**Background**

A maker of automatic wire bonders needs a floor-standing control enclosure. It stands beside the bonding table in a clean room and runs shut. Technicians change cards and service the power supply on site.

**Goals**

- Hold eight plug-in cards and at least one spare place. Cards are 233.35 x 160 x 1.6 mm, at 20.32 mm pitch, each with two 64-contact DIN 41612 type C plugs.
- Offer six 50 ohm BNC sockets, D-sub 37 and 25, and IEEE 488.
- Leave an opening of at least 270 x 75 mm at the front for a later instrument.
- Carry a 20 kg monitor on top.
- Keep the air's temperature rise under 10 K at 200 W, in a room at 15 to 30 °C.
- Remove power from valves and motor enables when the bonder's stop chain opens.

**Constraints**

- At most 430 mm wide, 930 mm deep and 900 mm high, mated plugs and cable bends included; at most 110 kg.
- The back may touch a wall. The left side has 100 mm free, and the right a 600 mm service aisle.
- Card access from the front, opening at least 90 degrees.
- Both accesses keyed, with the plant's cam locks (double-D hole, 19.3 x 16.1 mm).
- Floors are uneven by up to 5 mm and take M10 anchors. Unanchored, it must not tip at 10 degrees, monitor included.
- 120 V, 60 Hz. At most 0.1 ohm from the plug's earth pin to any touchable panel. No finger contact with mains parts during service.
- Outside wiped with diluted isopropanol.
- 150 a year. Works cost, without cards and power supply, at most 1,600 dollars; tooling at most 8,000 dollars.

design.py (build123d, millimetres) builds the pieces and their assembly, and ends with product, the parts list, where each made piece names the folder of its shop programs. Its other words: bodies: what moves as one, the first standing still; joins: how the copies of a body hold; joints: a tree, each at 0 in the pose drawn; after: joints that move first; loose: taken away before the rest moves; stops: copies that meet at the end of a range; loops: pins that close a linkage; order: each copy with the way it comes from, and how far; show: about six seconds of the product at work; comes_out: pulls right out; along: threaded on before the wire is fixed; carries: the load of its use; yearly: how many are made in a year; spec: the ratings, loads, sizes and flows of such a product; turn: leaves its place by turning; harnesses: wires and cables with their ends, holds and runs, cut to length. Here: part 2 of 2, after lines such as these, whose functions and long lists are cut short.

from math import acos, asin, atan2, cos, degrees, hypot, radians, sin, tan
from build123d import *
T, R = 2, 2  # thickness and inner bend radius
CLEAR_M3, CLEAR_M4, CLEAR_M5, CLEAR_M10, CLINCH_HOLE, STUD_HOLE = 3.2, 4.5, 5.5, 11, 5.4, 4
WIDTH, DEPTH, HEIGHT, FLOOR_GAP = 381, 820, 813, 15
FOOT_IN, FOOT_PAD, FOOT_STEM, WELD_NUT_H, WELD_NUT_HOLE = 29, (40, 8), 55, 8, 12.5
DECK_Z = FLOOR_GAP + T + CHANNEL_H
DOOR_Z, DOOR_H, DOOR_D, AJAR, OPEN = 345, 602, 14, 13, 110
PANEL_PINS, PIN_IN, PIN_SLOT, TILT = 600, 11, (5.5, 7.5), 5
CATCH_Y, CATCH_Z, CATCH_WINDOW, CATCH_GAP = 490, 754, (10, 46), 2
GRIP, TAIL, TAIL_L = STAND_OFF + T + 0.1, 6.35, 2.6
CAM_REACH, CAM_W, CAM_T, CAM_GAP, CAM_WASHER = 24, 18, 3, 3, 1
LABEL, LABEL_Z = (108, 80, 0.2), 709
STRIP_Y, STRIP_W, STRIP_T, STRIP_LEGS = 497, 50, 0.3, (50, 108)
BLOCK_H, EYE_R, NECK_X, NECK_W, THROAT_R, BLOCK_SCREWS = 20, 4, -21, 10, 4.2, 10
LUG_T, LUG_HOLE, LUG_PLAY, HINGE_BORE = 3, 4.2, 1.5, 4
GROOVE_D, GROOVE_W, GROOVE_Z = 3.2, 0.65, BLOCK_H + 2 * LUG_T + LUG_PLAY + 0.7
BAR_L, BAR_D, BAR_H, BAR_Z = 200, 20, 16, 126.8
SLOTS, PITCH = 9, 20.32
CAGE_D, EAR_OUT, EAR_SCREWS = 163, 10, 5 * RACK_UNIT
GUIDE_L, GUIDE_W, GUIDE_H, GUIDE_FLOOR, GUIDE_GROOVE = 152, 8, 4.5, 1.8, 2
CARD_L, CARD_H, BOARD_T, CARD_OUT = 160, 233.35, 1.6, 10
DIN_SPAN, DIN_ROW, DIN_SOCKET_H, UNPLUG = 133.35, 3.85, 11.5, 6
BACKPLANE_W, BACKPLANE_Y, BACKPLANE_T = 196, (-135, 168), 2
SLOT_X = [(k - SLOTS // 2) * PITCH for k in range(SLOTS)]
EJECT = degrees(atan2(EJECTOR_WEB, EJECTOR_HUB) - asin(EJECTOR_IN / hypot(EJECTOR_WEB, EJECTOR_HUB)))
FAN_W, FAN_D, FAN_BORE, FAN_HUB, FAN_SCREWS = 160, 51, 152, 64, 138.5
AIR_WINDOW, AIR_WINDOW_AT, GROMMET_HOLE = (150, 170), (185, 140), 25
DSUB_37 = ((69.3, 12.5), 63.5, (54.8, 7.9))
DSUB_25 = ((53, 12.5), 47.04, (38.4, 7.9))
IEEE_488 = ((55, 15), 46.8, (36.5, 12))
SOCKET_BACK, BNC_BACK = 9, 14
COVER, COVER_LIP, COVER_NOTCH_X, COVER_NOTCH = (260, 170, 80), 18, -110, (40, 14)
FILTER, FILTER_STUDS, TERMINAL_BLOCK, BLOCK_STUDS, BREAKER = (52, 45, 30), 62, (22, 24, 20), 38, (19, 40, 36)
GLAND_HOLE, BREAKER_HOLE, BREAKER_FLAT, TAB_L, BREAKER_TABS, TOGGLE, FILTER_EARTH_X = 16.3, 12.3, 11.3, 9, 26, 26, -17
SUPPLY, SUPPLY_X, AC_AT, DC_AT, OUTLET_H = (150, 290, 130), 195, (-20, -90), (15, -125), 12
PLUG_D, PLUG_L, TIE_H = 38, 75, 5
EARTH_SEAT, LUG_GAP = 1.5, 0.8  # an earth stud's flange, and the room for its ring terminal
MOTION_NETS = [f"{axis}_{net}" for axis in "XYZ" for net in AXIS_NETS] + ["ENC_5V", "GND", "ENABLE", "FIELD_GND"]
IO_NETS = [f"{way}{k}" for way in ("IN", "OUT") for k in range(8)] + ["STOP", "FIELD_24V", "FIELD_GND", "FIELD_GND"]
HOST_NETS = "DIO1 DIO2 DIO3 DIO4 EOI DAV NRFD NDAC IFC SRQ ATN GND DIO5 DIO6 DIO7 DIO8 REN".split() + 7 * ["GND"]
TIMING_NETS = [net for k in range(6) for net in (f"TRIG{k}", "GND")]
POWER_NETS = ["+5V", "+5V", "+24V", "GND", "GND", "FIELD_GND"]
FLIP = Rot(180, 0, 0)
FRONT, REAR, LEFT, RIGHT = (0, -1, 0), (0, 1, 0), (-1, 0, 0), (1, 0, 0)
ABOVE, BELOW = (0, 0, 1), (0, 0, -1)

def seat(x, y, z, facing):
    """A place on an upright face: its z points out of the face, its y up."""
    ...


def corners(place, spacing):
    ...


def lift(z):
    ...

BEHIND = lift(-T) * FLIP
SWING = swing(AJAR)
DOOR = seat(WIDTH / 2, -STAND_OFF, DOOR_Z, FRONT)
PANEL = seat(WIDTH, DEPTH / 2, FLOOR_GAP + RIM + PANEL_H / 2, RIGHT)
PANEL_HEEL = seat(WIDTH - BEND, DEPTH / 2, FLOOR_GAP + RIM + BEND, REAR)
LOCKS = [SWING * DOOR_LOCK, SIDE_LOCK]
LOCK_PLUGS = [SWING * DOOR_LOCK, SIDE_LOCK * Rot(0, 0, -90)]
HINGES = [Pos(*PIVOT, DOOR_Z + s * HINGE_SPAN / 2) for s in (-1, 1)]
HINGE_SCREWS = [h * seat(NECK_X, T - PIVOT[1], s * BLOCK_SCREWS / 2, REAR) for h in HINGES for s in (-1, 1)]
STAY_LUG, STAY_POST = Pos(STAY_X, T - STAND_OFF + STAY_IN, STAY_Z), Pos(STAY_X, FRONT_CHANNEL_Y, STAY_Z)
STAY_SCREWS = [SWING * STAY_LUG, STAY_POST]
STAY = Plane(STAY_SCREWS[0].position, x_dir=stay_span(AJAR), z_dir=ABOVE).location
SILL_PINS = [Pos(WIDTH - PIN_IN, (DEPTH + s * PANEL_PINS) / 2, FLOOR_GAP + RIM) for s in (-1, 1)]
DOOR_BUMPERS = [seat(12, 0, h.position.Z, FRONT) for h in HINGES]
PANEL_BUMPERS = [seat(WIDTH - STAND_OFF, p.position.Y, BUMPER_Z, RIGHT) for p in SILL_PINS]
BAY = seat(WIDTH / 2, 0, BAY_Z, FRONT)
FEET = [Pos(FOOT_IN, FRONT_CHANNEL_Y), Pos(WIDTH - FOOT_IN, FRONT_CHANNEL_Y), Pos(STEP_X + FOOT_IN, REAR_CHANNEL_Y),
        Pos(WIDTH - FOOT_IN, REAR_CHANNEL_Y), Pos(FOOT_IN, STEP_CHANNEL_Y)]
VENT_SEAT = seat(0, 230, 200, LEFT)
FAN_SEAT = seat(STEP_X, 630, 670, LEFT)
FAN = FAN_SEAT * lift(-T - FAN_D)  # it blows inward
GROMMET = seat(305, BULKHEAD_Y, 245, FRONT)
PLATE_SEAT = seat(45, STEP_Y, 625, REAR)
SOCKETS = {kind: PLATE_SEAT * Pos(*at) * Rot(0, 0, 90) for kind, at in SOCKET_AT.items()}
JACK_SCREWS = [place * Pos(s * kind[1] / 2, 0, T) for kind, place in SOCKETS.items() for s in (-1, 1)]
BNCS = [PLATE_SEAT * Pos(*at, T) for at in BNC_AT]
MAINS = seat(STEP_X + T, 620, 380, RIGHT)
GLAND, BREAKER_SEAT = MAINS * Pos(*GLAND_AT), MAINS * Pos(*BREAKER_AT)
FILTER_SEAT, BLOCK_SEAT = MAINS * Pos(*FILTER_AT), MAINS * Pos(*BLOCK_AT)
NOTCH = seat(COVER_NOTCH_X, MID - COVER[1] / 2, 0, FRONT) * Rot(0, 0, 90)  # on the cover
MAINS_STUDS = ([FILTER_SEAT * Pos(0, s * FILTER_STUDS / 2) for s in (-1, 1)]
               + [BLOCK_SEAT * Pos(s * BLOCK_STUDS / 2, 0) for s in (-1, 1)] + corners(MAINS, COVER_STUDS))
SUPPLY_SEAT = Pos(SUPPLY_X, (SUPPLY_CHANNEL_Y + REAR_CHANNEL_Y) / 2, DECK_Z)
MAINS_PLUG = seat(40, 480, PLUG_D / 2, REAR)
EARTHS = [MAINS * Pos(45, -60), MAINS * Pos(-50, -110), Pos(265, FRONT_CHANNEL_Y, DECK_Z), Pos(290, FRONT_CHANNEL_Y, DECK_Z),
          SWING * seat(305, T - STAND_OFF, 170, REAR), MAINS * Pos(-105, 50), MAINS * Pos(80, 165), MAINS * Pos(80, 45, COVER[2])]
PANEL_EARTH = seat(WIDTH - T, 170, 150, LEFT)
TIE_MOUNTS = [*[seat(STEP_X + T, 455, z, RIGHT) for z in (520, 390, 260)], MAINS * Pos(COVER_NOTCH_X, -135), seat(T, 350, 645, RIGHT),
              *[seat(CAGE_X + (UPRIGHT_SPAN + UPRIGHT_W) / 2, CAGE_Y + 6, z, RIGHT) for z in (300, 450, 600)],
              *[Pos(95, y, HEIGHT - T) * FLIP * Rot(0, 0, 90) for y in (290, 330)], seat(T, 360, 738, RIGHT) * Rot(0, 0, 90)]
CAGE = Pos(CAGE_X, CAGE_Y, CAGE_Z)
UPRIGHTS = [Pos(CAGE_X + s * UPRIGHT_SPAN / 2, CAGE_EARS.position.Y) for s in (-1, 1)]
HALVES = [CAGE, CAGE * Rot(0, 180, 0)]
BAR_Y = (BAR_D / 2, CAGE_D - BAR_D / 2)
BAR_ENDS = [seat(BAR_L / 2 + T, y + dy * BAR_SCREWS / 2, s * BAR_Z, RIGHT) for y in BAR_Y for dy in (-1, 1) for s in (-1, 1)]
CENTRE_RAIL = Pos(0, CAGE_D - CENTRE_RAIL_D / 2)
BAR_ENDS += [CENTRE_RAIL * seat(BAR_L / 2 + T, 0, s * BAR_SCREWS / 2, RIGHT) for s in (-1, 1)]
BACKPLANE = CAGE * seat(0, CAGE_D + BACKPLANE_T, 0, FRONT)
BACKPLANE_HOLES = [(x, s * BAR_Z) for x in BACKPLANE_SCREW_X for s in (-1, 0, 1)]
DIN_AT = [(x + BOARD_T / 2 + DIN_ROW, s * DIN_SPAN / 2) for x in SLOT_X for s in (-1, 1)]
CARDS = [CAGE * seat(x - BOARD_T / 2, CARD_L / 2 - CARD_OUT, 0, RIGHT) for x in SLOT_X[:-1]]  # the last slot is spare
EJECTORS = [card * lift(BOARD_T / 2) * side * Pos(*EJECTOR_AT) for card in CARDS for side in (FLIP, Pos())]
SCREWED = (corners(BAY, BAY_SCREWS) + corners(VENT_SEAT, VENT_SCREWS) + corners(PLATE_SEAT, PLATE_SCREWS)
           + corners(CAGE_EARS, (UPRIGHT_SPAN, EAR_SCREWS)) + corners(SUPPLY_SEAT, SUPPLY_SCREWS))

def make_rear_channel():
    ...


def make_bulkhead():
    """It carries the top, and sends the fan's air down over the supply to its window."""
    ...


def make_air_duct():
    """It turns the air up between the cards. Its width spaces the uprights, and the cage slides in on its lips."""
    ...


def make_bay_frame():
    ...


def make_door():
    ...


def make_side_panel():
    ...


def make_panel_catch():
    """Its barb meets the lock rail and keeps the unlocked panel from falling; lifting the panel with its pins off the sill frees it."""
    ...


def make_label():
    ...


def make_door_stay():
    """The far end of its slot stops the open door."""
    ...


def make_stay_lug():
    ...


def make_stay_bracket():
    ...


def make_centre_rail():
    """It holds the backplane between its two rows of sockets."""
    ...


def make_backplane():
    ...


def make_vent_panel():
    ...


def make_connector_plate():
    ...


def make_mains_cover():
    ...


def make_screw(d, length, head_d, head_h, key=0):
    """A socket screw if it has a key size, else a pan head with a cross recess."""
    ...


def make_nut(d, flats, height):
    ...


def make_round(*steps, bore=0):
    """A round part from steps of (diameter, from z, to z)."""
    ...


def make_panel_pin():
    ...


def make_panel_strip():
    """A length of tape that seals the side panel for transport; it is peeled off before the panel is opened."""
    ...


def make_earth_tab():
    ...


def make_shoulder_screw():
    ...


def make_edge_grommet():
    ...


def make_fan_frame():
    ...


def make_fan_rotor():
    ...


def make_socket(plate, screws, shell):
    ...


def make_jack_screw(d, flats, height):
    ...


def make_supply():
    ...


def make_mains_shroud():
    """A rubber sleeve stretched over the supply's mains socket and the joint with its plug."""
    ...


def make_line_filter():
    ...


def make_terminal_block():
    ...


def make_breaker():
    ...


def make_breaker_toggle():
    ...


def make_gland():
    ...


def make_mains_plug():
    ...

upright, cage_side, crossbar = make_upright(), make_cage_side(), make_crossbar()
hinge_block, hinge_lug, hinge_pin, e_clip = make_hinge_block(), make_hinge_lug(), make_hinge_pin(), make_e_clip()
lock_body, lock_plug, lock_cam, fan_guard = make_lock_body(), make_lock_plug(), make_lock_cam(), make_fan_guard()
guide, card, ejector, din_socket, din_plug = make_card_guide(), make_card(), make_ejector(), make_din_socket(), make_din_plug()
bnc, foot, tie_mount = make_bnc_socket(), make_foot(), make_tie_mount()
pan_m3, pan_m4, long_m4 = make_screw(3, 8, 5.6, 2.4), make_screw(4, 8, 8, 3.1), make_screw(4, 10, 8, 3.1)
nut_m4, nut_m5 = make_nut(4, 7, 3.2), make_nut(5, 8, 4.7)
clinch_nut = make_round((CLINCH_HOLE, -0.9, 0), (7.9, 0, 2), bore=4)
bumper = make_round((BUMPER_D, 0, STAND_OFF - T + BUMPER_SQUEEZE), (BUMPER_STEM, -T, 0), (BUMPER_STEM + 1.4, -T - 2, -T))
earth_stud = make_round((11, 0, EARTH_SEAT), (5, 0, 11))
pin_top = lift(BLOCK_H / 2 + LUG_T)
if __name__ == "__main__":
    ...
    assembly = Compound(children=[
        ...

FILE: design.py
        Location() * make_rear_channel(),  # Rear channel-1
        Location() * make_bulkhead(),  # Bulkhead-1
        Location() * make_air_duct(),  # Air duct-1
        *[p * upright for p in UPRIGHTS],  # Upright
        *[p * lift(DECK_Z) * BEHIND * make_nut(10, 17, WELD_NUT_H) for p in FEET],  # Weld nut
        *[p * foot for p in FEET],  # Levelling foot
        *[p * lift(DECK_Z) * make_nut(10, 16, 5) for p in FEET],  # Foot nut
        *[p * BEHIND * clinch_nut for p in SCREWED],  # Clinch nut
        BAY * make_bay_frame(),  # Bay frame-1
        *[p * lift(T) * make_screw(4, 8, 7.6, 2.2, 2.5) for p in SCREWED[:4]],  # Bay screw
        *[p * lift(T) * pan_m4 for p in SCREWED[4:]],  # Screw
        SWING * DOOR * make_door(),  # Door-1
        *[p * hinge_block for p in HINGES],  # Hinge block
        *[SWING * p * lift(z) * hinge_lug for p in HINGES for z in (-BLOCK_H / 2 - LUG_PLAY - LUG_T, BLOCK_H / 2)],  # Hinge lug
        *[p * pin_top * hinge_pin for p in HINGES],  # Hinge pin
        *[SWING * p * pin_top * lift(-GROOVE_Z - GROOVE_W) * e_clip for p in HINGES],  # E-clip
        *[p * make_screw(4, 8, 7, 4, 3) for p in HINGE_SCREWS],  # Hinge screw
        STAY * make_door_stay(),  # Door stay-1
        SWING * STAY_LUG * make_stay_lug(),  # Stay lug-1
        STAY_POST * make_stay_bracket(),  # Stay bracket-1
        *[p * make_shoulder_screw() for p in STAY_SCREWS],  # Stay screw
        *[p * BEHIND * make_nut(4, 7, 5) for p in STAY_SCREWS],  # Stay nut
        *[p * bumper for p in DOOR_BUMPERS + PANEL_BUMPERS],  # Bumper
        PANEL * make_side_panel(),  # Side panel-1
        *[p * lift(T) * FLIP * make_panel_pin() for p in SILL_PINS],  # Panel pin
        seat(0, CATCH_Y, CATCH_Z + CATCH_GAP, FRONT) * make_panel_catch(),  # Panel catch-1
        Pos(WIDTH, STRIP_Y, HEIGHT) * make_panel_strip(),  # Panel strip-1
        seat(WIDTH, DEPTH / 2, LABEL_Z, RIGHT) * make_label(),  # Label-1
        *[p * lock_body for p in LOCKS],  # Lock body
        *[p * BEHIND * make_nut(19, 22, 3) for p in LOCKS],  # Lock nut
        *[p * lock_plug for p in LOCK_PLUGS],  # Lock plug
        *[p * lift(-GRIP) * lock_cam for p in LOCK_PLUGS],  # Lock cam
        *[p * lift(-GRIP - CAM_T) * FLIP * make_round((9, 0, CAM_WASHER), bore=4.3) for p in LOCK_PLUGS],  # Cam washer
        *[p * lift(-GRIP - CAM_T - CAM_WASHER) * FLIP * long_m4 for p in LOCK_PLUGS],  # Cam screw
        *[p * cage_side for p in HALVES],  # Cage side
        *[p * Pos(0, y, -BAR_Z) * crossbar for p in HALVES for y in BAR_Y],  # Crossbar
        CAGE * CENTRE_RAIL * make_centre_rail(),  # Centre rail-1
        *[p * end * long_m4 for p in HALVES for end in BAR_ENDS],  # Crossbar screw
        *[p * Pos(x, CAGE_D / 2, BAR_H / 2 - BAR_Z) * guide for p in HALVES for x in SLOT_X],  # Card guide
        BACKPLANE * make_backplane(),  # Backplane-1
        *[BACKPLANE * Pos(*at) * FLIP * pan_m3 for at in BACKPLANE_HOLES],  # Backplane screw
        *[BACKPLANE * Pos(*at, BACKPLANE_T) * din_socket for at in DIN_AT],  # DIN socket
        CARDS[0] * card,  # Processor card-1
        CARDS[1] * card,  # Memory card-1
        CARDS[2] * card,  # Sequencer card-1
        CARDS[3] * card,  # Host card-1
        CARDS[4] * card,  # IO card-1
        *[p * card for p in CARDS[5:]],  # Axis card
        *[p * Pos(CARD_L / 2, s * DIN_SPAN / 2, BOARD_T) * din_plug for p in CARDS for s in (-1, 1)],  # DIN plug
        *[p * ejector for p in EJECTORS],  # Ejector
        *[p * make_round((2.5, -3, 3), bore=1.5) for p in EJECTORS],  # Ejector pin
        VENT_SEAT * make_vent_panel(),  # Vent panel-1
        FAN * make_fan_frame(),  # Fan-1
        FAN * make_fan_rotor(),  # Fan rotor-1
        *[p * fan_guard for p in (FAN_SEAT, FAN * FLIP)],  # Fan guard
        *[p * lift(T) * make_screw(5, 65, 8.5, 5, 4) for p in corners(FAN_SEAT, (FAN_SCREWS, FAN_SCREWS))],  # Fan screw
        *[p * lift(T) * make_nut(5, 8, 6.2) for p in corners(FAN * FLIP, (FAN_SCREWS, FAN_SCREWS))],  # Fan nut
        PLATE_SEAT * make_connector_plate(),  # Connector plate-1
        SOCKETS[DSUB_37] * make_socket(*DSUB_37),  # Motion socket-1
        SOCKETS[DSUB_25] * make_socket(*DSUB_25),  # IO socket-1
        SOCKETS[IEEE_488] * make_socket(*IEEE_488),  # Host socket-1
        *[p * make_jack_screw(2.85, 4.75, 4) for p in JACK_SCREWS[:4]],  # Jack screw
        *[p * make_jack_screw(3.5, 7, 5) for p in JACK_SCREWS[4:]],  # Host jack screw
        *[p * bnc for p in BNCS],  # BNC socket
        *[p * BEHIND * make_nut(9.5, 12.7, 2.4) for p in BNCS],  # BNC nut
        SUPPLY_SEAT * make_supply(),  # Power supply-1
        SUPPLY_SEAT * Pos(*AC_AT, SUPPLY[2]) * make_mains_shroud(),  # Mains shroud-1
        FILTER_SEAT * make_line_filter(),  # Line filter-1
        BLOCK_SEAT * make_terminal_block(),  # Terminal block-1
        BREAKER_SEAT * make_breaker(),  # Breaker-1
        BREAKER_SEAT * lift(-9) * Rot(TOGGLE / 2, 0, 0) * make_breaker_toggle(),  # Breaker toggle-1
        BREAKER_SEAT * BEHIND * make_nut(12, 18, 6),  # Breaker nut-1
        GLAND * BEHIND * make_gland(),  # Gland-1
        GLAND * make_nut(16, 22, 5),  # Gland nut-1
        MAINS * make_mains_cover(),  # Mains cover-1
        MAINS * NOTCH * make_edge_grommet(),  # Edge grommet-1
        *[p * lift(-T) * make_round((STUD_HOLE, 0, 10)) for p in MAINS_STUDS],  # Stud
        *[p * lift(T) * nut_m4 for p in MAINS_STUDS],  # Stud nut
        MAINS_PLUG * make_mains_plug(),  # Mains plug-1
        *[p * earth_stud for p in EARTHS[:-1]],  # Earth stud
        EARTHS[-1] * earth_stud,  # Cover stud-1
        PANEL_EARTH * make_earth_tab(),  # Earth tab-1
        *[p * lift(EARTH_SEAT + LUG_GAP) * make_round((10, 0, 0.6), bore=5.3) for p in EARTHS],  # Toothed washer
        *[p * lift(EARTH_SEAT + LUG_GAP + 0.6) * nut_m5 for p in EARTHS],  # Earth nut
        GROMMET * make_round((GROMMET_HOLE + 5, 0, 2), (GROMMET_HOLE, -T, 0), (GROMMET_HOLE + 3, -T - 2, -T), bore=16),  # Grommet-1
        *[p * tie_mount for p in TIE_MOUNTS],  # Tie mount
    ])


# ---- The product

def copies(name, first, last=None):
    """Names of copies first to last, or 1 to first."""
    return [f"{name}-{k}" for k in (range(first, last + 1) if last else range(1, first + 1))]


def made(material, finish, *names):
    return {name: {"folder": name.lower().replace(" ", "_"), "material": material, "finish": finish} for name in names}


def bought(name, material, finish, grams, *threads):
    return {"bought": name, "material": material, "finish": finish, "grams": grams, "threads": list(threads)}


def thread(male, d, pitch, start, end, x=0):
    return {"male": male, "d": d, "pitch": pitch, "from": [x, 0, start], "to": [x, 0, end]}


def point(place, x=0, y=0, z=0):
    return list((place * Pos(x, y, z)).position)


def normal(place, sign=1):
    return list(Plane(place).z_dir * sign)


def put(names, way, travel=40):
    return {"put": [names] if isinstance(names, str) else names, "from": way, "travel": travel}


def hinge(name, on, place, span, **more):
    return {"name": name, "type": "hinge", "on": on, "moves": name, "at": point(place), "axis": normal(place), "range": span, **more}


STEEL, BLUE = "steel DC01", "#4877aa paint"
LOCK, FAN_UNIT = "keyed wafer cam lock 3/4 in, quarter turn", "fan 160 x 160 x 51, 24 V 14 W"
BREAKER_UNIT = "toggle circuit breaker switch 250 V 5 A"
BOARDS = ["Processor card", "Memory card", "Sequencer card", "Host card", "IO card", "Axis card"]
CARD_COPIES = [f"{name}-1" for name in BOARDS[:5]] + copies("Axis card", 3)
SLOTTED = list(enumerate(CARD_COPIES, 1))
WALLS = ["Front frame-1", "Left wall-1", "Rear wall-1"]
CHANNELS = ["Front channel-1", "Step channel-1", "Supply channel-1", "Rear channel-1"]
FOOTED = 2 * ["Front channel-1"] + 2 * ["Rear channel-1"] + ["Step channel-1"]
CLINCHED = 4 * ["Front frame-1"] + 8 * ["Left wall-1"] + 2 * ["Upright-1"] + 2 * ["Upright-2"] + 2 * CHANNELS[2:]
EARTHED = 2 * ["Left wall-1"] + 2 * ["Front channel-1"] + ["Door-1"] + 2 * ["Left wall-1"]
TIED = 5 * ["Left wall-1"] + 3 * ["Upright-2"] + 2 * ["Top-1"] + ["Left wall-1"]
DOOR_IN, DOOR_LEFT = normal(LOCKS[0], -1), list(-Plane(LOCKS[0]).x_dir)
# The signal cables are soldered to their sockets at the bench, tied once the plate is on, and plugged once the cage is in
AT_BENCH, PLATE_ON, CAGE_IN = "BNC nut-6", "Screw-8", "Screw-12"
UNDER_STAY = [[0, 0, -10], [0, 50, 0]]


def lock_parts(k):
    return [f"{name}-{k}" for name in ("Lock plug", "Lock cam", "Cam washer", "Cam screw")]


def earth_parts(k):
    return [f"{name}-{k}" for name in ("Earth stud", "Toothed washer", "Earth nut")]


def pair(name, k):
    return copies(name, 2 * k - 1, 2 * k)


def end(on, by, place, at, out, **more):
    return {"on": on, "by": by, "at": point(place, *at), "out": out, **more}


def ring(k, out):
    stud = f"Earth stud-{k}" if k < len(EARTHS) else "Cover stud-1"
    return end(stud, "ring M5", EARTHS[k - 1], (0, 0, EARTH_SEAT), out, row=normal(EARTHS[k - 1]))


def ties(bundle, *numbers, **more):
    return {f"t{k}": {"tie": f"Tie mount-{k}", "at": point(TIE_MOUNTS[k - 1], z=TIE_H + bundle / 2), "along": list(Plane(TIE_MOUNTS[k - 1]).y_dir), **more}
            for k in numbers}


def lead(name, after, net, wire, amps, a, way, b):
    return {"name": name, "after": after, "ends": {"a": a, "b": b}, "runs": [["a", *way, "b"]], "wires": [[net, "a.1", "b.1", wire, amps]]}


def header(k):
    return {"board": "Backplane-1", "ref": f"J{k}", "after": CAGE_IN}


def signal_cable(name, k, kind, pitch, nets, way, holds, cover):
    """From a header on the backplane to the two rows of solder cups of an outside socket."""
    row = round(kind[2][0] / pitch) - 1 if kind != IEEE_488 else len(nets) // 2
    cups = {str(n + 1): point(SOCKETS[kind], (n % row - (row - 1) / 2) * pitch, 1.4 if n < row else -1.4, -SOCKET_BACK) for n in range(len(nets))}
    return {"name": f"{name} cable", "after": AT_BENCH, "holds": holds, "runs": [{"via": ["a", *way, "b"], "cover": cover}],
            "ends": {"a": header(k), "b": end(f"{name} socket-1", "solder", SOCKETS[kind], (0, 0, -SOCKET_BACK), FRONT, pins=cups)},
            "wires": [[net, f"a.{n}", f"b.{n}", "AWG26 " + ("black" if net == "GND" else "grey"), 0.5] for n, net in enumerate(nets, 1)]}


def block_end(x, side):
    return end("Terminal block-1", "ferrule", BLOCK_SEAT, (x, side * TERMINAL_BLOCK[1] / 2, 10), (0, 0, side), row=REAR, pitch=10)


def breaker_end(side):
    return end("Breaker-1", "spade 6.3", BREAKER_SEAT, (0, side * BREAKER_TABS / 2, BREAKER[2] + TAB_L), RIGHT)


def filter_end(side, pole):
    return end("Line filter-1", "spade 6.3", FILTER_SEAT, (side * (FILTER[0] / 2 + TAB_L), pole * FILTER[1] / 4, FILTER[2] / 2), (0, side, 0),
               row=BELOW, pitch=FILTER[1] / 2)


def supply_end(by, x, y, **more):
    return end("Power supply-1", by, SUPPLY_SEAT, (x, y, SUPPLY[2] + OUTLET_H), ABOVE, row=RIGHT, **more)


EARTH_WIRE, STRAP, MAINS_AMPS = "AWG18 green-yellow", "2.5 mm2 flex green-yellow", 4
CORD_COIL = [point(seat(70 - 4 * k, 660, 120, RIGHT) * Rot(0, 0, 60 * k), y=-112) for k in range(14)]  # two turns in the step's recess
# The panel strap's slack, in one loop behind the panel
STRAP_LOOP = [[292, 160, 60], [296, 229, 100], [300, 229, 220], [304, 160, 260], [308, 91, 220], [312, 91, 100], [316, 160, 60]]
HARNESSES = [
    {"name": "Mains cord", "after": "Mains plug-1",
     "ends": {"plug": end("Mains plug-1", "mould", MAINS_PLUG, (0, 0, PLUG_L), REAR), "block": block_end(0, -1), "pe": ring(1, ABOVE),
              "strip": {"by": "strip", "at": point(GLAND, z=22), "along": RIGHT}},
     "holds": {"gland": {"by": "Gland-1", "at": point(GLAND, z=-12), "along": RIGHT}},
     "runs": [["plug", 1900, *CORD_COIL, [20, 720, 250], "gland", 34, "strip"],
              ["strip", 90, point(MAINS, 92, -30, 42), "block"], ["strip", 125, point(MAINS, 70, -35, 55), "pe"]],
     "cables": [{"kind": "3x0.85 mains cord", "d": 8, "from": "plug", "to": "strip",
                 "cores": [["L", "1", "1", "black", MAINS_AMPS], ["N", "2", "2", "white", MAINS_AMPS], ["PE", "3", "3", "green-yellow"]]}],
     "wires": [["L", "strip.1", "block.1", "AWG18 black", MAINS_AMPS], ["N", "strip.2", "block.2", "AWG18 white", MAINS_AMPS],
               ["PE", "strip.3", "pe.1", EARTH_WIRE]]},
    lead("Live lead", "Mains plug-1", "L", "AWG18 black", MAINS_AMPS, block_end(-5, 1), [125, point(MAINS, 50, 65, 62)], breaker_end(1)),
    lead("Switched lead", "Mains plug-1", "L1", "AWG18 black", MAINS_AMPS, breaker_end(-1), [110, point(MAINS, 22, 5, 60)], filter_end(1, 1)),
    lead("Neutral lead", "Mains plug-1", "N", "AWG18 white", MAINS_AMPS, block_end(5, 1), [180, point(MAINS, 80, 50, 38), point(MAINS, 40, -20, 32)], filter_end(1, -1)),
    lead("Filter earth", "Mains plug-1", "PE", EARTH_WIRE, 0, ring(6, REAR), [75],
         end("Line filter-1", "spade 6.3", FILTER_SEAT, (FILTER_EARTH_X, FILTER[1] / 2 + TAB_L, FILTER[2] / 2), ABOVE)),
    lead("Cover earth", "Stud nut-8", "PE", EARTH_WIRE, 0, ring(7, BELOW), [160, point(MAINS, 80, 105, COVER[2])], ring(8, ABOVE)),
    {"name": "Supply lead", "after": "Screw-16", "holds": ties(6, 4),
     "ends": {"filter": filter_end(-1, 0), "pe": ring(2, FRONT), "supply": supply_end("JST VH 3", *AC_AT)},
     "runs": [{"via": ["filter", 115, point(MAINS, COVER_NOTCH_X, -COVER[1] / 2, 9), "t4"], "cover": "sleeve"}, ["pe", 70, "t4"],
              {"via": ["t4", 120, "supply"], "cover": "sleeve"}],
     "wires": [["L2", "filter.1", "supply.1", "AWG18 black", MAINS_AMPS], ["N2", "filter.2", "supply.2", "AWG18 white", MAINS_AMPS],
               ["PE", "pe.1", "supply.3", EARTH_WIRE]]},
    {"name": "DC harness", "after": CAGE_IN, "holds": ties(9, 6, 7, 8),
     "ends": {"supply": supply_end("ferrule", DC_AT[0] + 8, DC_AT[1], pitch=8), "backplane": header(5)},
     "runs": [{"via": ["supply", 350, point(GROMMET, z=-20), point(GROMMET, z=20), "t6", 152, "t7", 152, "t8", 230, [305, 305, 675], "backplane"], "cover": "ties"}],
     "wires": [[net, f"supply.{n}", f"backplane.{n}", f"AWG16 {colour}", amps]
               for n, net, colour, amps in zip(range(1, 7), POWER_NETS, ("red", "red", "orange", "black", "black", "blue"), 2 * (3, 3, 2))]},
    {"name": "Fan lead", "after": "Screw-16", "holds": ties(3, 1, 2, 3),
     "ends": {"fan": end("Fan-1", "lead", FAN, (50, -FAN_W / 2, 15), BELOW), "supply": supply_end("ferrule", DC_AT[0] - 24, DC_AT[1], pitch=8)},
     "runs": [{"via": ["fan", 170, "t1", 132, "t2", 132, "t3", 150, "supply"], "cover": "twisted"}],
     "wires": [["+24V", "supply.1", "fan.1", "AWG22 red", 0.6], ["FIELD_GND", "supply.2", "fan.2", "AWG22 black", 0.6]]},
    {"name": "Timing cable", "after": AT_BENCH, "holds": ties(5, 5, after=PLATE_ON),
     "ends": {"a": header(1), **{f"b{k}": end(f"BNC socket-{k + 1}", "solder", place, (0, 0, -BNC_BACK), FRONT, row=RIGHT, pitch=2.5)
                                 for k, place in enumerate(BNCS)}},
     "runs": [["a", 170, [60, 345, 695], "t5"], *[{"via": ["t5", length, f"b{k}"], "cover": "twisted"}
                                                for k, length in enumerate((95, 110, 130, 150, 175, 200))]],
     "wires": [[net, f"a.{n + 1}", f"b{n // 2}.{n % 2 + 1}", "AWG26 " + ("red", "brown")[n % 2], 0.05] for n, net in enumerate(TIMING_NETS)]},
    signal_cable("Host", 2, IEEE_488, 2.16, HOST_NETS, [225, [85, 345, 715], [30, 325, 738], "t11", 75], ties(7, 11, after=PLATE_ON), "grey braid"),
    signal_cable("IO", 3, DSUB_25, 2.77, IO_NETS, [225, [145, 350, 675], "t10", 145], ties(7, 10, after=PLATE_ON), "beige braid"),
    signal_cable("Motion", 4, DSUB_37, 2.77, MOTION_NETS, [275, [180, 330, 665], [155, 295, 720], "t9", 245], ties(9, 9, after=PLATE_ON), "grey braid"),
    # The panel's strap is pushed onto its tab through the doorway, and stays on while the panel stands in the aisle
    lead("Panel strap", "Stay nut-2", "PE", STRAP, 0, ring(4, REAR), [800, *STRAP_LOOP],
         end("Earth tab-1", "spade 6.3", PANEL_EARTH, (0, 0, EARTH_SEAT + TAB_L), LEFT, after="@side panel")),
    lead("Door strap", "Stay nut-2", "PE", STRAP, 0, ring(3, LEFT), [275, [235, 55, 110]], ring(5, BELOW)),
]

product = {
    "name": "Wire bonder control enclosure",
    "yearly": 150,
    "pieces": {
        **made(STEEL, BLUE, "Base", "Top", "Front frame", "Left wall", "Rear wall", "Front channel", "Supply channel", "Upright",
               "Corner post", "Sill rail", "Lock rail", "Door", "Hinge lug", "Stay lug", "Stay bracket", "Side panel", "Panel catch",
               "Step channel", "Rear channel", "Bulkhead", "Air duct", "Vent panel"),
        **made(STEEL, "#141414 paint", "Bay frame"),
        **made(STEEL, "zinc steel", "Lock cam", "Door stay"),
        **made("stainless steel 303", "stainless steel", "Hinge pin"),
        **made("brass C360", "brass", "Hinge block"),
        **made("aluminium 5052-H32", "aluminium", "Cage side", "Connector plate", "Mains cover"),
        **made("aluminium 6063-T6", "aluminium", "Crossbar", "Centre rail"),
        **made("PC V0", "black plastic", "Card guide"),
        **made("PET", "white plastic", "Label"),
        **made("FR4", "black plastic", "Backplane"),
        **made("FR4", "green plastic", *BOARDS),
        "Weld nut": bought("hexagon weld nut DIN 929 M10", "mild steel S235", "steel", 11, thread(False, 10, 1.5, 0, WELD_NUT_H)),
        "Levelling foot": bought("rigid levelling foot M10 with hexagon socket, 55 high, pad 40, rated 300 kg", "steel", "blackened steel", 100,
                                 thread(True, 10, 1.5, FOOT_PAD[1], FOOT_STEM)),
        "Foot nut": {"bought": "ISO4035 M10"},
        "Clinch nut": {"bought": "CLINCH M4"},
        "Bay screw": {"bought": "ISO7380 M4x8", "finish": "blackened steel"},
        "Screw": {"bought": "ISO7045 M4x8"},
        "E-clip": {"bought": "DIN6799 3.2"},
        "Hinge screw": {"bought": "ISO4762 M4x8"},  # set with thread locker
        "Stay screw": bought("shoulder screw 5 x 4, thread M4 x 8", "steel", "blackened steel", 3, thread(True, 4, 0.7, 0, -8)),
        "Stay nut": {"bought": "ISO10511 M4"},
        "Bumper": bought("push-in stem bumper 11 x 17", "rubber EPDM", "black rubber", 2),
        "Panel pin": bought("self-clinching pilot pin 4 x 12, tapered tip", "stainless steel 304", "stainless steel", 1),
        "Panel strip": bought("adhesive cloth tape 50 mm", "fabric", "#9a968c plastic", 2),
        "Lock body": bought(LOCK, "zinc", "nickel", 25, thread(True, 19, 1.058, 0, -17)),
        "Lock plug": bought(LOCK, "zinc", "nickel", 15, thread(False, 4, 0.7, -GRIP - TAIL_L, 7 - GRIP)),
        "Lock nut": bought("cam lock nut 3/4-24", "steel", "zinc steel", 3, thread(False, 19, 1.058, 0, 3)),
        "Cam washer": bought("conical lock washer DIN 6796 4, pressed flat", "spring steel", "zinc steel", 0.4),
        "Cam screw": {"bought": "ISO7045 M4x10"},
        "Crossbar screw": {"bought": "ISO7045 M4x10"},
        "Backplane screw": {"bought": "ISO7045 M3x8"},
        "DIN socket": bought("DIN 41612 type C female connector, 64 contacts", "PBT-GF30 V0", "grey plastic", 13),
        "DIN plug": bought("DIN 41612 type C male connector, 64 contacts, angled", "PBT-GF30 V0", "grey plastic", 11),
        "Ejector": bought("card ejector for 1.6 boards", "PA6 V0", "black plastic", 2),
        "Ejector pin": bought("spring pin ISO 8752 2.5 x 6", "spring steel", "steel", 0.2),
        "Fan": bought(FAN_UNIT, "aluminium A380", "black paint", 560),
        "Fan rotor": bought(FAN_UNIT, "PBT-GF30 V0", "black plastic", 220),
        "Fan guard": bought("wire finger guard for a 160 fan", "steel", "nickel", 60),
        "Fan screw": {"bought": "ISO4762 M5x65"},
        "Fan nut": {"bought": "ISO7040 M5"},
        **{name: bought(f"{title} panel socket, solder cups", "steel", "nickel", 18, *[thread(False, 3, 0.5, 0, -4, s * kind[1] / 2) for s in (-1, 1)])
           for name, title, kind in (("Motion socket", "D-sub 37", DSUB_37), ("IO socket", "D-sub 25", DSUB_25), ("Host socket", "IEEE 488 24-way", IEEE_488))},
        "Jack screw": bought("D-sub jack screw, 4-40 UNC inside, stud M3 x 6", "brass", "nickel", 1, thread(True, 3, 0.5, 0, -6)),
        "Host jack screw": bought("IEEE 488 jack screw, M3.5 inside, stud M3 x 6", "brass", "nickel", 2, thread(True, 3, 0.5, 0, -6)),
        "BNC socket": bought("BNC bulkhead jack 50 ohm", "brass", "nickel", 9, thread(True, 9.5, 0.794, 0, -9)),
        "BNC nut": bought("panel nut 3/8-32", "brass", "nickel", 1.5, thread(False, 9.5, 0.794, 0, 2.4)),
        "Power supply": bought("enclosed linear power supply, 120 V in, 5 V 12 A and 24 V 5 A out, isolated and current-limited", "steel", "aluminium", 16000),
        "Mains shroud": bought("insulating rubber sleeve, bore 16, wall 2, 20 long", "rubber EPDM", "black rubber", 3),
        "Line filter": bought("mains line filter 250 V 6 A with earth tab", "steel", "nickel", 130),
        "Terminal block": bought("mains terminal block, 2 poles, 300 V 20 A", "PA6 V0", "grey plastic", 20),
        "Breaker": bought(BREAKER_UNIT, "bakelite", "black plastic", 45, thread(True, 12, 0.75, 0, -12)),
        "Breaker toggle": bought(BREAKER_UNIT, "brass", "nickel", 4),
        "Breaker nut": {"bought": "ISO4035 M12x0.75"},
        "Gland": {"bought": "GLAND M16", "finish": "black plastic"},
        "Gland nut": bought("gland lock nut M16 x 1.5", "PA6", "black plastic", 2, thread(False, 16, 1.5, 0, 5)),
        "Edge grommet": bought("grommet edging for 2 mm sheet", "rubber EPDM", "black rubber", 1),
        "Grommet": bought("rubber grommet for a 25 hole in 2 mm sheet", "rubber EPDM", "black rubber", 3),
        "Cover stud": bought("flanged earthing weld stud M5, aluminium", "aluminium 5052-H32", "aluminium", 1, thread(True, 5, 0.8, EARTH_SEAT, 11)),
        "Earth tab": bought("earthing weld stud with 6.3 tab", "mild steel S235", "copper", 2),
        "Stud": {"bought": "STUD M4x10"},
        "Stud nut": {"bought": "ISO4032 M4"},
        "Mains plug": bought("twist-lock mains plug NEMA L5-15P, 125 V 15 A", "PA6", "black plastic", 90),
        "Earth stud": bought("flanged earthing weld stud M5", "mild steel S235", "copper", 3, thread(True, 5, 0.8, EARTH_SEAT, 11)),
        "Toothed washer": bought("toothed lock washer DIN 6797 5.3", "spring steel", "zinc steel", 0.3),
        "Earth nut": {"bought": "ISO4032 M5"},
        "Tie mount": bought("weld-on cable tie bridge 26 x 8", STEEL, BLUE, 2),
    },
    "bodies": {
        "cabinet": ["Base-1"],
        "door": ["Door-1", *copies("Hinge lug", 4), *copies("Hinge pin", 2), *copies("E-clip", 2), "Lock body-1", "Lock nut-1", *earth_parts(5),
                 "Stay lug-1", "Stay screw-1", "Stay nut-1"],
        "door stay": ["Door stay-1"],
        "door lock": lock_parts(1),
        "side panel": ["Side panel-1", *copies("Panel pin", 2), "Panel catch-1", "Label-1", "Lock body-2", "Lock nut-2", "Earth tab-1"],
        "tape": ["Panel strip-1"],
        "side lock": lock_parts(2),
        "fan": ["Fan rotor-1"],
        "breaker": ["Breaker toggle-1"],
        **{f"card {k}": [name, *pair("DIN plug", k)] for k, name in SLOTTED},
        **{f"ejector {k}": [f"Ejector-{k}", f"Ejector pin-{k}"] for k in range(1, len(EJECTORS) + 1)},
    },
    "joins": [
        ["Front frame-1", "Left wall-1", "weld"], ["Left wall-1", "Rear wall-1", "weld"], ["Top-1", "Lock rail-1", "weld"],  # spot welds in the laps
        *[["Base-1", name, "weld"] for name in [*WALLS, *CHANNELS, "Sill rail-1", *copies("Upright", 2), "Air duct-1"]],  # MIG stitches
        *[["Air duct-1", name, "weld"] for name in copies("Upright", 2)],  # MIG stitches
        *[["Bulkhead-1", name, "weld"] for name in ("Supply channel-1", "Left wall-1", "Top-1")],  # MIG stitches
        *[["Top-1", name, "weld"] for name in WALLS + copies("Upright", 2)],  # TIG, ground flush outside
        ["Corner post-1", "Front frame-1", "weld"], ["Corner post-2", "Rear wall-1", "weld"],  # MIG stitches
        *[["Top-1", name, "weld"] for name in copies("Corner post", 2)],  # MIG stitches
        *[[name, "Door-1", "weld"] for name in copies("Hinge lug", 4)],  # TIG, at the lug's ends, clear of pin and block
        ["Stay lug-1", "Door-1", "weld"], ["Stay bracket-1", "Front channel-1", "weld"], ["Panel catch-1", "Side panel-1", "weld"],  # TIG
        *[[f"Weld nut-{k}", name, "weld"] for k, name in enumerate(FOOTED, 1)],  # projection welds
        *[[f"Tie mount-{k}", name, "weld"] for k, name in enumerate(TIED, 1)],  # projection welds
        *[[name, f"Earth stud-{k}", "weld"] for k, name in enumerate(EARTHED, 1)],  # stud welds
        ["Earth tab-1", "Side panel-1", "weld"], ["Cover stud-1", "Mains cover-1", "weld"],  # stud welds
        # Clinch nuts, studs and panel pins hold by the sheet that flows into their groove, not by a tight fit
        *[[f"Clinch nut-{k}", name, "press"] for k, name in enumerate(CLINCHED, 1)],
        *[[name, "Left wall-1", "press"] for name in copies("Stud", 8)],
        *[[name, "Side panel-1", "press"] for name in copies("Panel pin", 2)],
        *[[name, "Front frame-1" if k < 2 else "Lock rail-1", "snap"] for k, name in enumerate(copies("Bumper", 4))],
        ["Grommet-1", "Bulkhead-1", "snap"], ["Label-1", "Side panel-1", "glue"], ["Edge grommet-1", "Mains cover-1", "glue"],
        ["Mains shroud-1", "Power supply-1", "press"],  # it holds by its own stretch
        *[[name, bar, "press"] for k, name in enumerate(copies("Card guide", 2 * SLOTS)) for bar in pair("Crossbar", k // SLOTS + 1)],
        # The connectors also have solder tails, and clips that lock in the boards' mounting holes
        *[[name, "Backplane-1", "solder"] for name in copies("DIN socket", 2 * SLOTS)],
        *[[plug, name, "solder"] for k, name in SLOTTED for plug in pair("DIN plug", k)],
        *[[f"Ejector pin-{k}", f"Ejector-{k}", "press"] for k in range(1, len(EJECTORS) + 1)],
    ],
    "joints": [
        hinge("door", "cabinet", HINGES[0], [-AJAR, OPEN - AJAR]),
        {"name": "door stay", "type": "hinge", "on": "door", "moves": "door stay", "at": point(STAY), "axis": ABOVE},  # its slot leads it
        hinge("door lock", "door", LOCKS[0], [-90, 0], after={"door": -AJAR}, holds_by=["Lock plug-1", "Lock body-1"]),
        {"name": "tape", "type": "slide", "on": "cabinet", "moves": "tape", "at": [WIDTH, STRIP_Y, HEIGHT], "axis": [1, 0, 1], "range": [0, 160], "loose": True},
        # Once unlocked, the panel rocks on its lower edge as far as its catch; it has no hinge pin
        hinge("side panel", "cabinet", PANEL_HEEL, [0, TILT], after={"side lock": 90}, holds_by="hand", lifts_off=True),
        hinge("side lock", "side panel", LOCKS[1], [0, 90], holds_by=["Lock plug-2", "Lock body-2"]),
        hinge("breaker", "cabinet", BREAKER_SEAT * lift(-9) * Rot(0, 90, 0), [-TOGGLE, 0], holds_by=["Breaker toggle-1", "Breaker-1"]),
        {"name": "fan", "type": "hinge", "on": "cabinet", "moves": "fan", "at": point(FAN), "axis": RIGHT},
        *[{"name": f"card {k}", "type": "slide", "on": "cabinet", "moves": f"card {k}", "at": point(place), "axis": FRONT,
           "range": [0, GUIDE_L - 10], "comes_out": True, "after": {"door": OPEN - AJAR}} for k, place in enumerate(CARDS, 1)],
        *[hinge(f"ejector {k}", f"card {(k + 1) // 2}", place * FLIP, [0, EJECT], after={f"card {(k + 1) // 2}": UNPLUG}, holds_by="hand")
          for k, place in enumerate(EJECTORS, 1)],
    ],
    "loops": [{"between": ["door stay", "cabinet"], "type": "slot", "at": point(STAY_POST), "axis": ABOVE, "along": list(Plane(STAY).x_dir)}],
    "stops": [
        {"joint": "door", "at": -AJAR, "between": ["Door-1", "Bumper-1"]},
        {"joint": "door", "at": OPEN - AJAR, "between": ["Door stay-1", "Stay screw-2"]},
        {"joint": "side panel", "at": 0, "between": ["Side panel-1", "Bumper-3"]},
        {"joint": "side panel", "at": TILT, "between": ["Panel catch-1", "Lock rail-1"]},
        *[{"joint": f"card {k}", "at": 0, "between": [f"DIN plug-{2 * k}", f"DIN socket-{2 * k}"]} for k, _ in SLOTTED],
    ],
    "harnesses": HARNESSES,
    "order": [  # body, door and side panel are each powder-coated after their last weld
        {"put": ["Base-1"]},
        *[step for name, parts in zip(CHANNELS, (
            [put(copies("Weld nut", 2), BELOW), put([*copies("Earth stud", 3, 4), "Stay bracket-1"], ABOVE)],
            [put("Weld nut-5", BELOW)],
            [put(copies("Clinch nut", 17, 20)[::2], BELOW)],
            [put(copies("Weld nut", 3, 4) + copies("Clinch nut", 17, 20)[1::2], BELOW)]))
          for step in ({"group": name.lower(), "steps": [{"put": [name]}, *parts]}, put(f"@{name.lower()}", ABOVE))],
        put("Sill rail-1", ABOVE),
        {"group": "upright 1", "steps": [{"put": ["Upright-1"]}, put(pair("Clinch nut", 7), REAR)]}, put("@upright 1", ABOVE),
        {"group": "upright 2", "steps": [{"put": ["Upright-2"]}, put(pair("Clinch nut", 8), REAR), put(copies("Tie mount", 6, 8), RIGHT)]},
        put("@upright 2", ABOVE), put("Air duct-1", ABOVE, 820),
        {"group": "left wall", "steps": [
            {"put": ["Left wall-1"]},
            put([*copies("Clinch nut", 5, 8), *copies("Earth stud", 2), *copies("Earth stud", 6, 7), *copies("Tie mount", 5), "Tie mount-11"], RIGHT),
            put(copies("Clinch nut", 9, 12), FRONT), put(copies("Stud", 8), LEFT)]},
        put("@left wall", LEFT, 120), put("Bulkhead-1", ABOVE),
        {"group": "front frame", "steps": [{"put": ["Front frame-1"]}, put(copies("Clinch nut", 4), REAR), put("Corner post-1", REAR)]},
        put("@front frame", FRONT),
        {"group": "rear wall", "steps": [{"put": ["Rear wall-1"]}, put("Corner post-2", FRONT)]}, put("@rear wall", REAR),
        {"group": "top", "steps": [{"put": ["Top-1"]}, put(["Lock rail-1", *copies("Tie mount", 9, 10)], BELOW)]}, put("@top", ABOVE, 60),
        put(copies("Levelling foot", len(FEET)), BELOW, 70), {"put": copies("Foot nut", 4), "path": [[0, 0, 60], [400, 0, 0]]},
        {"put": ["Foot nut-5"], "path": [[0, 0, 90], [0, -50, 0], [-80, 0, 0]]},
        put([*copies("Bumper", 2), "Grommet-1"], FRONT), put(copies("Bumper", 3, 4), RIGHT),
        put("Vent panel-1", LEFT), put(copies("Screw", 4), LEFT),
        put("Fan guard-1", LEFT), put(copies("Fan screw", 4), LEFT, 80),
        *[{"put": names, "path": [[60, 0, 0], [260, 0, -60]]} for names in (["Fan-1", "Fan rotor-1"], ["Fan guard-2"])], put(copies("Fan nut", 4), RIGHT),
        put(["Line filter-1", "Terminal block-1"], RIGHT, 320), put(copies("Stud nut", 4), RIGHT),
        put(["Breaker-1", "Breaker toggle-1"], RIGHT, 340), put(["Breaker nut-1", "Gland-1"], LEFT), put("Gland nut-1", RIGHT),
        put("Mains plug-1", LEFT, 80),
        {"put": ["Power supply-1"], "path": [[0, 0, 30], [260, 0, 0]]}, put("Mains shroud-1", ABOVE), put(copies("Screw", 13, 16), ABOVE),
        *[put([f"{name}-{k}" for k in (1, 2, 6)], RIGHT) for name in ("Toothed washer", "Earth nut")],
        {"group": "mains cover", "steps": [{"put": ["Mains cover-1"]}, put("Cover stud-1", RIGHT), put("Edge grommet-1", LEFT)]},
        put("@mains cover", RIGHT, 320), put(copies("Stud nut", 5, 8), RIGHT),
        put(copies("Toothed washer", 7, 8), RIGHT), put(copies("Earth nut", 7, 8), RIGHT),
        {"group": "connector plate", "steps": [
            {"put": ["Connector plate-1"]}, put(["Motion socket-1", "IO socket-1", "Host socket-1"], FRONT),
            put(copies("Jack screw", 4) + copies("Host jack screw", 2) + copies("BNC socket", 6), REAR), put(copies("BNC nut", 6), FRONT)]},
        put("@connector plate", REAR), put(copies("Screw", 5, 8), REAR),
        {"group": "cage", "steps": [
            {"put": ["Cage side-1"]}, put([*copies("Crossbar", 4), "Centre rail-1"], LEFT), put(copies("Crossbar screw", 10), RIGHT),
            put("Cage side-2", LEFT), put(copies("Crossbar screw", 11, 20), LEFT),
            put(copies("Card guide", SLOTS), ABOVE), put(copies("Card guide", SLOTS + 1, 2 * SLOTS), BELOW),
            {"group": "backplane", "steps": [{"put": ["Backplane-1"]}, put(copies("DIN socket", 2 * SLOTS), FRONT)]},
            put("@backplane", REAR), put(copies("Backplane screw", len(BACKPLANE_HOLES)), REAR)]},
        {"put": ["@cage"], "path": [[0, -200, 0], [0, 0, -100], [0, -260, 0]]}, put(copies("Screw", 9, 12), FRONT),
        *[step for k, name in SLOTTED for step in (
            {"group": f"card {k}", "steps": [{"put": [name]}, put(pair("DIN plug", k), RIGHT), put(pair("Ejector", k), FRONT),
                                             put(pair("Ejector pin", k), RIGHT)]},
            {"put": [f"@card {k}"], "path": [[0, -180, 0], [0, 0, -60], [0, -260, 0]]})],
        put("Bay frame-1", FRONT), put(copies("Bay screw", 4), FRONT),
        {"group": "door", "steps": [
            {"put": ["Door-1"]}, put([*copies("Hinge lug", 4), "Stay lug-1", "Earth stud-5"], DOOR_IN), put(copies("Hinge block", 2), DOOR_IN),
            put(copies("Hinge pin", 2), ABOVE), put(copies("E-clip", 2), DOOR_LEFT), put(["Lock body-1", "Lock plug-1"], normal(LOCKS[0])),
            *[put(name, DOOR_IN) for name in ["Lock nut-1", *lock_parts(1)[1:]]],
            put("Door stay-1", ABOVE), put("Stay screw-1", ABOVE), {"put": ["Stay nut-1"], "path": UNDER_STAY}]},
        put("@door", FRONT, 400), put(copies("Hinge screw", 4), REAR), put("Stay screw-2", ABOVE), {"put": ["Stay nut-2"], "path": UNDER_STAY},

        put(copies("Toothed washer", 3, 4), ABOVE), put(copies("Earth nut", 3, 4), ABOVE),
        *[{"put": [name], "path": [list(Vector(DOOR_IN) * 18), list(Vector(DOOR_LEFT) * 400)]} for name in earth_parts(5)[1:]],
        {"group": "side panel", "steps": [
            {"put": ["Side panel-1"]}, put(copies("Panel pin", 2), ABOVE), put(["Earth tab-1", "Panel catch-1"], LEFT),
            put(["Lock body-2", "Lock plug-2"], RIGHT), put("Label-1", RIGHT),
            *[put(name, LEFT) for name in ["Lock nut-2", *lock_parts(2)[1:]]]]},
        # The panel goes in unlocked, and the key then turns its cam behind the rail
        {"put": ["@side panel"], "turn": {"at": point(PANEL_HEEL), "axis": REAR, "angle": TILT}, "path": [[0.8, 0, 10], [80, 0, 0]]},
        put("Panel strip-1", [1, 0, 1]),
    ],
    "spec": {
        "grams": 99000,
        "size": [WIDTH, None, HEIGHT], "volts": 120, "watts": 200, "range_c": [15, 30],
        "mates": [["BNC socket-1", "BNC jack"], ["Motion socket-1", "D-sub 37"], ["IO socket-1", "D-sub 25"],
                  ["Host socket-1", "IEEE 488"], ["Mains plug-1", "L5-15P"]],
        "work": [{"drive": "door", "by": "hand", "out": "door", "travel": OPEN},
                 {"drive": "door lock", "by": "finger", "out": "door lock", "travel": 90},
                 {"drive": "side lock", "by": "finger", "out": "side lock", "travel": 90}],
    },
    "carries": [{"on": ["Top-1"], "newtons": 250}],  # a monitor
    "show": [
        {"move": {"breaker": -TOGGLE}, "seconds": 0.2}, {"move": {"door": OPEN - AJAR}, "seconds": 1},
        {"move": {"ejector 11": EJECT, "ejector 12": EJECT, "card 6": UNPLUG}, "seconds": 0.4},
        {"move": {"card 6": 140}, "seconds": 0.6}, {"move": {"card 6": UNPLUG}, "seconds": 0.6},
        {"move": {"ejector 11": 0, "ejector 12": 0, "card 6": 0}, "seconds": 0.3},
        {"move": {"breaker": 0}, "seconds": 0.2}, {"light": True, "seconds": 0.4}, {"move": {"fan": 720}, "seconds": 0.5, "steady": True},
        {"move": {"door": -AJAR}, "seconds": 1}, {"move": {"door lock": -90}, "seconds": 0.4},
    ],
}
